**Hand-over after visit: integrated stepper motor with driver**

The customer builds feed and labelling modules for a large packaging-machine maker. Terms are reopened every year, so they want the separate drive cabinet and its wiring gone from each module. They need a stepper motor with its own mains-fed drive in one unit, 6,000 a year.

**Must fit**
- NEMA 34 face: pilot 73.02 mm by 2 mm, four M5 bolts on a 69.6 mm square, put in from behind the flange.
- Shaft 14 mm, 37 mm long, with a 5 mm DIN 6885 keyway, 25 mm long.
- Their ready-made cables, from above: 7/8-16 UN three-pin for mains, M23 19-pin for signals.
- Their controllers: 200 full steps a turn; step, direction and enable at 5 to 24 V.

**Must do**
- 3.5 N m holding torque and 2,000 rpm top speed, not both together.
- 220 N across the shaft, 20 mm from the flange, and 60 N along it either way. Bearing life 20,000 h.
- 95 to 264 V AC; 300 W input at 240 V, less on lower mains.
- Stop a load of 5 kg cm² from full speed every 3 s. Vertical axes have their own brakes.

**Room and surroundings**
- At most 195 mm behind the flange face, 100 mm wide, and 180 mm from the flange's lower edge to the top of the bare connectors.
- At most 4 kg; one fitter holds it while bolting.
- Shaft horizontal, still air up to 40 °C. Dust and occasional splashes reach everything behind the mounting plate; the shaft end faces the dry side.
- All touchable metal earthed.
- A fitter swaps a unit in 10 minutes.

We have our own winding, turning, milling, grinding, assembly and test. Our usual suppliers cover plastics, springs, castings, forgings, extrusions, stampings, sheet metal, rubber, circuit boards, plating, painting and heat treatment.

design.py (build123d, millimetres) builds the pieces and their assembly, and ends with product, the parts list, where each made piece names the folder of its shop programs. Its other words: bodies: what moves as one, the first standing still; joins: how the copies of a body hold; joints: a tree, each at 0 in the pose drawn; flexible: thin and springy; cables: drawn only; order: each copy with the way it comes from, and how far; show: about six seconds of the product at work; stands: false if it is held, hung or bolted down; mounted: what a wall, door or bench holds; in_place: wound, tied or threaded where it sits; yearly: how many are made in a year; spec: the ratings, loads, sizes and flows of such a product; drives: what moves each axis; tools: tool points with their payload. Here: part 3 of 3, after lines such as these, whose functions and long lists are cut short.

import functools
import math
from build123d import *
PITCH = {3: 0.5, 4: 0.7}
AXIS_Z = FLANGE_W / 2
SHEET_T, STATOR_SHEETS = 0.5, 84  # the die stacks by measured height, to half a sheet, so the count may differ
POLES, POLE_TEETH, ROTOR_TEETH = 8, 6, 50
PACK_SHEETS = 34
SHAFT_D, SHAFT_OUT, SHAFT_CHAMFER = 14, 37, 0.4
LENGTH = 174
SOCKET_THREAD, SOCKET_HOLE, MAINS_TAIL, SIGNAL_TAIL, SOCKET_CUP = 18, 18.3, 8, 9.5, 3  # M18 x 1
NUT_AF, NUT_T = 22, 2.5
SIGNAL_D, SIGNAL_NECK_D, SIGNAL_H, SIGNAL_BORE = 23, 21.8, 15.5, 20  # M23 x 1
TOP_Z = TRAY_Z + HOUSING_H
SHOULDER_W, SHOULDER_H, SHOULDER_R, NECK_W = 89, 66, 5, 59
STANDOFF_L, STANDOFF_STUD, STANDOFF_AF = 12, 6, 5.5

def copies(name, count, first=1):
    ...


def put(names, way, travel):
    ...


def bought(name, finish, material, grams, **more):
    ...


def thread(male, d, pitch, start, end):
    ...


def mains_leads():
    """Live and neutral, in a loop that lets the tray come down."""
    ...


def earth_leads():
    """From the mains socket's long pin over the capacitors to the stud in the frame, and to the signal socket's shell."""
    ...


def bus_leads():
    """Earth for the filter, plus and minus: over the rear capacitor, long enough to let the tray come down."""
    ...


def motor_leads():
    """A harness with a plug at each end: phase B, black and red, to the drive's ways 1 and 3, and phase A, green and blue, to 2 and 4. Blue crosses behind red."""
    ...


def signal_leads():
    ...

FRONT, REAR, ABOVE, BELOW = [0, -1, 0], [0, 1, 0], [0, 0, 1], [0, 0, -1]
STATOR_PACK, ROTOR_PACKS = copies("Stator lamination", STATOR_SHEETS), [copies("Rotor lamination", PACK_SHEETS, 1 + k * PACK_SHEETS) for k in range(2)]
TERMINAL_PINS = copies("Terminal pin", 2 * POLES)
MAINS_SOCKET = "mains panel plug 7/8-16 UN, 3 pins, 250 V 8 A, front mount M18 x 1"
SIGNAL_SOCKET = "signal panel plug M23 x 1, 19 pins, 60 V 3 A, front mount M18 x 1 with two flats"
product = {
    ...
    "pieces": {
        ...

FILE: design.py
        "Tray screw": {"bought": "TAPPING 2.9x9.5"},
        "Dowel": {"bought": "ISO2338 3x20"},
        "Lock washer": bought("spring lock washer M4, DIN 127 B, 4.1 x 7.6 x 0.9", "zinc steel", "zinc steel", 0.2),
        "Earth lug": bought("crimp ring terminal M4, bare, 0.5-1.5 mm2", "tin", "copper, tinned", 0.7),
        "Earth tag": bought("earthing tag for M18, with solder eye, 0.5 thick", "tin", "brass, tinned", 0.9),
        "Standoff": bought("male-female hexagon standoff M3 x 12 + 6, 5.5 across flats, brass", "brass", "brass", 2.67,
                           threads=[thread(True, 3, PITCH[3], -1.5 * PITCH[3], -STANDOFF_STUD), thread(False, 3, PITCH[3], STANDOFF_L, STANDOFF_L - STANDOFF_STUD)]),
        "Mains socket": bought(MAINS_SOCKET, "black plastic", "pa66", 6.5, threads=[thread(True, SOCKET_THREAD, 1, 0, -MAINS_TAIL)]),
        "Mains pins": bought(MAINS_SOCKET, "brass", "brass", 2.4),
        "Signal socket": bought(SIGNAL_SOCKET, "nickel", "brass, nickel plated", 17, threads=[thread(True, SOCKET_THREAD, 1, 0, -SIGNAL_TAIL)]),
        "Signal insert": bought(SIGNAL_SOCKET, "black plastic", "pa66", 2.6),
        "Signal pins": bought(SIGNAL_SOCKET, "gold", "brass, gold plated", 2.7),
        "Socket nut": bought("panel nut M18 x 1, 22 across flats", "nickel", "brass, nickel plated", 3.5, threads=[thread(False, SOCKET_THREAD, 1, 0, NUT_T)]),
        "Blanking plug": bought("hole plug 18.3 mm, flat head 22.5, panel 2.5", "#2a2a2c plastic", "pa66", 0.9, flexible=True),
        "Bus capacitor": bought("electrolytic capacitor 330 uF 450 V, snap-in, 30 x 35, 105 C, 5000 h, ripple 1.5 A", "#20305a plastic", "aluminium", 36),
        "Inrush limiter": bought("NTC disc thermistor 15 mm, 10 ohm cold, 5 A, 265 V, for 700 uF", "black plastic", "ceramic", 3),
        "Bleed resistor": bought("metal oxide resistor 100 kohm 5 %, 3 W, 500 V, 5.2 x 16.7, leads bent to 25", "grey plastic", "ceramic", 1),
        "Warning label": bought("self-adhesive label 40 x 25, printed: 400 V inside; unplug the mains and wait 5 minutes before loosening the heat sink, then measure at the bus plug", "#f2c200 plastic", "PET", 0.3),
        "Mains header": bought("shrouded board header, 2 ways, 5.08 pitch, keyed, 400 V 8 A", "white plastic", "pa66, brass", 1),
        "Mains plug": bought("crimp plug, 2 ways, 5.08 pitch, keyed, 400 V 8 A", "white plastic", "pa66, bronze", 1.8),
        "Bus header": bought("shrouded board header with a flared mouth, 3 ways, 5.08 pitch, keyed, 400 V 8 A", "white plastic", "pa66, brass", 1.4),
        "Bus plug": bought("crimp plug, 3 ways, 5.08 pitch, keyed, 400 V 8 A", "white plastic", "pa66, bronze", 2.6),
        "Motor header": bought("shrouded board header with a flared mouth, 4 ways, 5.08 pitch, keyed, 400 V 8 A", "white plastic", "pa66, brass", 1.8),
        "Motor plug": bought("blind-mate panel plug with 0.5 of play each way, crimp, 4 ways, 5.08 pitch, keyed, 400 V 8 A", "white plastic", "pa66, bronze", 5),
        "Bus panel plug": bought("blind-mate panel plug with 0.5 of play each way, crimp, 3 ways, 5.08 pitch, keyed, 400 V 8 A", "white plastic", "pa66, bronze", 3.2),
        "Winding header": bought("shrouded board header, 2 x 2 ways, 4.2 pitch, keyed, 600 V 9 A", "white plastic", "pa66, brass", 1),
        "Winding plug": bought("crimp plug, 2 x 2 ways, 4.2 pitch, keyed, 600 V 9 A", "white plastic", "pa66, bronze", 1.6),
        "Signal header": bought("shrouded board header with a flared mouth, 10 ways, 2 mm pitch, keyed, 100 V 2 A", "white plastic", "pa66, brass", 0.5),
        "Signal plug": bought("blind-mate panel plug with 0.5 of play each way, crimp, 10 ways, 2 mm pitch, keyed, 100 V 2 A", "white plastic", "pa66, bronze", 1.5),
        "Pin header": bought("board-to-board pin strip, 16 ways in two rows, 2.54 pitch, pins 6 long, tails 3.2", "black plastic", "pbt, brass", 0.8),
        "Pin socket": bought("board-to-board socket strip, 16 ways in two rows, 2.54 pitch, 8.5 high, tails 3.2", "black plastic", "pbt, bronze", 0.6),
    },
    "bodies": {"frame": ["Front bell-1"], "rotor": ["Shaft-1", *ROTOR_PACKS[0], *ROTOR_PACKS[1], "Magnet-1", *copies("Bearing inner ring", 2)]},
    "joins": [
        *[[a, b, "glue"] for pack in (STATOR_PACK, *ROTOR_PACKS) for a, b in zip(pack, pack[1:])],  # the interlocks hold the sheets until the dip in varnish bonds them
        *[[sheet, "Shaft-1", "press"] for pack in ROTOR_PACKS for sheet in pack],
        ["Magnet-1", ROTOR_PACKS[0][0], "glue"], ["Magnet-1", ROTOR_PACKS[1][0], "glue"],
        *[[ring, "Shaft-1", "press"] for ring in copies("Bearing inner ring", 2)],
        *[[coil, former, "tie"] for coil in copies("Coil", POLES) for former in copies("Coil former", 2)],
        *[[pin, "Coil former-2", "press"] for pin in TERMINAL_PINS],
        *[[pin, other, "solder"] for k, pin in enumerate(TERMINAL_PINS) for other in (f"Coil-{k // 2 + 1}", "Link board-1")],
        ["Winding header-1", "Link board-1", "solder"],
        *[[wedge, liner, "glue"] for wedge, liner in zip(copies("Slot wedge", POLES), copies("Slot liner", POLES))],  # by the winding's varnish
        ["Dowel-1", "Rear bell-1", "press"], ["Dowel-2", "Drive frame-1", "press"], ["Dowel-3", "Drive frame-1", "press"],
        ["Blanking plug-1", "Cover-1", "snap"], ["Blanking plug-1", "Cover-1", "glue"],  # silicone under its head seals it
        ["Bus panel plug-1", "Cover-1", "snap"], ["Motor plug-1", "Plug carrier-1", "snap"], ["Signal plug-1", "Plug carrier-1", "snap"],
        # These threads take a locking compound that a key undoes
        *[[screw, "Rear bell-1", "glue"] for screw in (*copies("Tie screw", 4), *copies("Frame screw", 4))],
        *[[screw, "Drive frame-1", "glue"] for screw in (*copies("Sink screw", 4), *copies("Top screw", 2), *copies("Board screw", 2, 7))],
        *[[screw, "Heat sink-1", "glue"] for screw in (*copies("Standoff", 4), *copies("Board screw", 2))],
        *[[screw, standoff, "glue"] for screw, standoff in zip(copies("Board screw", 4, 3), copies("Standoff", 4))],
        ["Socket nut-1", "Mains socket-1", "glue"],
        *[[piece, "Heat sink-1", "glue"] for piece in ("Liner-1", "Thermal pad-1", "Resistor pad-1", *copies("Warning label", 2))], ["Housing gasket-1", "Cover-1", "glue"],  # all are self-adhesive
        ["Mains pins-1", "Mains socket-1", "press"], ["Signal pins-1", "Signal insert-1", "press"], ["Signal insert-1", "Signal socket-1", "press"],
        *[[part, "Input board-1", "solder"] for part in ("Bus capacitor-1", "Bus capacitor-2", "Inrush limiter-1", "Bleed resistor-1", "Mains header-1", "Bus header-1")],
        *[[can, "Input board-1", "glue"] for can in copies("Bus capacitor", 2)],  # against shaking
        *[[part, "Power board-1", "solder"] for part in ("Bus header-2", "Motor header-1", "Pin header-1")],
        *[[part, "Logic board-1", "solder"] for part in ("Signal header-1", "Pin socket-1")],
        # The plugs hold by their contacts' springs, and come off by hand
        *[[f"{kind} plug-1", f"{kind} header-1", "press"] for kind in ("Mains", "Bus", "Winding", "Motor", "Signal")], ["Bus panel plug-1", "Bus header-2", "press"],
    ],
    "joints": [{"name": "shaft", "type": "hinge", "on": "frame", "moves": "rotor", "at": [0, 0, AXIS_Z], "axis": FRONT}],
    "drives": [{"joint": "shaft", "by": [STATOR_PACK[STATOR_SHEETS // 4], ROTOR_PACKS[0][PACK_SHEETS // 2]], "rated": 3.5, "peak": 3.5, "speed": 12000, "brake": False}],
    "tools": [{"on": "Shaft-1", "at": [0, -20, AXIS_Z], "payload_kg": 22}],  # the 220 N that the shaft may carry across it
    # Mains, 95 to 264 V, 2.4 A at most: mains socket, brown and blue lead, then a ceramic fuse, varistor, filter, inrush limiter and bridge on the input board.
    # That current gives 300 W at 240 V; on lower mains the controller holds it, so torque falls off at a lower speed.
    # Earth: the socket's long pin, green lead, stud in the drive frame; bare seats and screws join it to heat sink and both bells,
    # the bells' turned faces to the stack's ground ends, and the interlocks to every sheet. A second green lead earths the signal socket's shell,
    # and a third ties the filter's Y capacitors to the heat sink. Every lead is insulated for 600 V.
    # Bus, 340 V at 240 V mains, 0.9 A; 1.1 A at the lowest mains: 660 uF with 1.1 A of ripple in each can, red and black lead, power board.
    # Braking: the cans take 15 J up to 400 V; there the controller switches 300 ohm across the bus, which take 530 W, and 10 W for good through the heat sink.
    # A hanging load that returns more needs the machine's own brake.
    # Bleed: 100 kohm across the cans, on the input board, drain them from 400 to 60 V in about 2 minutes.
    # 15 V, 0.12 A: buck converter on the power board, for the gate drivers and the next rail.
    # 3.3 V, 0.06 A: a second buck converter there, for the current amplifiers and, by the pin header, the controller and the optocouplers' outputs.
    # Phases A and B, 4.8 ohm and 1.5 A each, 2.1 A at the peak: a full bridge with two shunts each on the power board, and a harness of four leads to the winding's header.
    # Each shunt has its amplifier, 0.44 V an ampere about mid-rail; at 3.3 A a comparator shuts all gate drivers.
    # Step, direction, enable, their common, fault (two) and the serial port (four): signal socket, ten grey leads, optocouplers on the logic board.
    # The heat sink's thermistor lies on the power board. Without enable the controller shuts the gate drivers; a stop button is the machine's, and cuts the mains. No holding brake, encoder or fan.
    "cables": [*mains_leads(), *earth_leads(), *bus_leads(), *motor_leads(), *signal_leads()],
    "spec": {"grams": 3500, "size": [SHOULDER_W, SHAFT_OUT + LENGTH, TOP_Z + SIGNAL_H], "mates": [["Front bell-1", "NEMA 34"]], "volts": 240, "watts": 300,
             "loads": [{"on": "Shaft-1", "newtons": 220, "way": BELOW, "at": [0, -20, AXIS_Z]}, {"on": "Shaft-1", "newtons": 60, "way": REAR, "at": [0, -SHAFT_OUT, AXIS_Z]},
                       {"joint": "shaft", "newton_metres": 3.5}]},
    "order": [
        # The die presses each sheet onto the last, so stack and packs leave it whole.
        *[{"group": name, "steps": [{"put": [pack[0]]}, *[put(sheet, way, 5) for sheet in pack[1:]]]}
          for name, pack, way in (("stack", STATOR_PACK, REAR), ("front pack", ROTOR_PACKS[0], FRONT), ("rear pack", ROTOR_PACKS[1], REAR))],
        # The rotor is varnished, ground and washed while its magnet is dead; then a sleeve on each inner ring presses the bearings on.
        {"group": "rotor", "steps": [
            {"put": ["Shaft-1"]}, *[put(name, REAR, 60) for name in ("@front pack", "Magnet-1", "@rear pack")],
            put(["Bearing inner ring-1", "Bearing outer ring-1"], FRONT, 55), put(["Bearing inner ring-2", "Bearing outer ring-2"], REAR, 20)]},
        {"group": "link", "steps": [{"put": ["Link board-1"]}, put("Winding header-1", REAR, 10)]},
        # The wound stator is dipped in varnish with its ground seats and its header masked; its bore is honed and washed last.
        {"group": "stator", "steps": [
            {"put": ["@stack"]}, put(copies("Slot liner", POLES), REAR, 50), put("Coil former-1", FRONT, 10), put("Coil former-2", REAR, 10), put(TERMINAL_PINS, REAR, 10),
            {"put": copies("Coil", POLES), "in_place": "wound"}, put(copies("Slot wedge", POLES), FRONT, 60), put("@link", REAR, 10)]},
        {"group": "rear end", "steps": [
            {"put": ["Rear bell-1"]}, put("Dowel-1", REAR, 10), put("Bearing O-ring-1", FRONT, 15),
            put("Shim-2", FRONT, 20), put("Wave washer-1", FRONT, 20), put("Shim-1", FRONT, 20)]},
        {"group": "input", "steps": [
            {"put": ["Input board-1"]}, put([*copies("Bus capacitor", 2), "Inrush limiter-1", "Bleed resistor-1", "Mains header-1", "Bus header-1"], ABOVE, 10)]},
        {"group": "tray", "steps": [
            {"put": ["Tray-1"]}, put("Tray seal-1", ABOVE, 45), put("@input", ABOVE, 45), put(copies("Tray screw", 3), ABOVE, 50),
            put(["Mains plug-1", "Bus plug-1"], ABOVE, 40)]},  # both go on just before the tray closes
        {"group": "housing", "steps": [
            {"put": ["Cover-1"]}, put(copies("Socket O-ring", 2), ABOVE, 10), put(["Mains socket-1", "Mains pins-1"], ABOVE, 20),
            put(["Signal socket-1", "Signal insert-1", "Signal pins-1"], ABOVE, 20), put(copies("Socket nut", 2), BELOW, 60), put("Earth tag-1", BELOW, 60), put("Socket nut-3", BELOW, 60),
            put("Blanking plug-1", ABOVE, 15), put("Bus panel plug-1", REAR, 15), put("@tray", BELOW, 55), put(copies("Housing screw", 4, 5), BELOW, 60), put("Housing gasket-1", REAR, 20)]},
        {"group": "carrier", "steps": [{"put": ["Plug carrier-1"]}, put(["Motor plug-1", "Signal plug-1"], REAR, 15)]},
        {"group": "power", "steps": [{"put": ["Power board-1"]}, put(["Bus header-2", "Motor header-1", "Pin header-1"], FRONT, 10)]},
        {"group": "logic", "steps": [{"put": ["Logic board-1"]}, put("Signal header-1", FRONT, 10), put("Pin socket-1", REAR, 10)]},
        {"group": "sink", "steps": [
            {"put": ["Heat sink-1"]}, put("Warning label-1", [1, 0, 0], 20), put("Warning label-2", [-1, 0, 0], 20), put("Liner-1", FRONT, 25), put(["Thermal pad-1", "Resistor pad-1"], FRONT, 25), put("@power", FRONT, 25),
            put([*copies("Standoff", 4), *copies("Board screw", 2)], FRONT, 25), put("@logic", FRONT, 20), put(copies("Board screw", 4, 3), FRONT, 15)]},
        # The bearings slide into the bells. The closed motor is magnetised in a pulse coil, and tested at its own header.
        {"put": ["Front bell-1"]}, put("@rotor", REAR, 65), put("@stator", REAR, 70), put("@rear end", REAR, 30), put(copies("Tie screw", 4), FRONT, 75),
        put("Motor gasket-1", REAR, 20), put("Drive frame-1", REAR, 20), put(copies("Frame screw", 4), REAR, 45), put(["Dowel-2", "Dowel-3"], REAR, 10),
        {"put": ["@housing"], "path": [[0, -4, 0], [0, -12, 1.2], [0, 0, 70]]}, put(copies("Housing screw", 4), REAR, 25),
        put("Earth lug-1", REAR, 30), put("Lock washer-1", REAR, 30), put("Earth screw-1", REAR, 35),
        put("@carrier", REAR, 30), put(copies("Board screw", 2, 7), REAR, 30), put("Winding plug-1", REAR, 45),
        # No lead hangs on the heat sink: it slides down the dowels onto the three panel plugs.
        put("Sink gasket-1", REAR, 20), put("@sink", REAR, 30), put([*copies("Sink screw", 4), *copies("Top screw", 2)], REAR, 70),
    ],
    "show": [{"move": {"shaft": 90}, "seconds": 0.8}, {"move": {"shaft": 180}, "seconds": 0.8}, {"move": {"shaft": 1080}, "seconds": 2.2, "steady": True}, {"move": {"shaft": 0}, "seconds": 2.2}],
    "stands": False, "mounted": ["Front bell-1"],
}
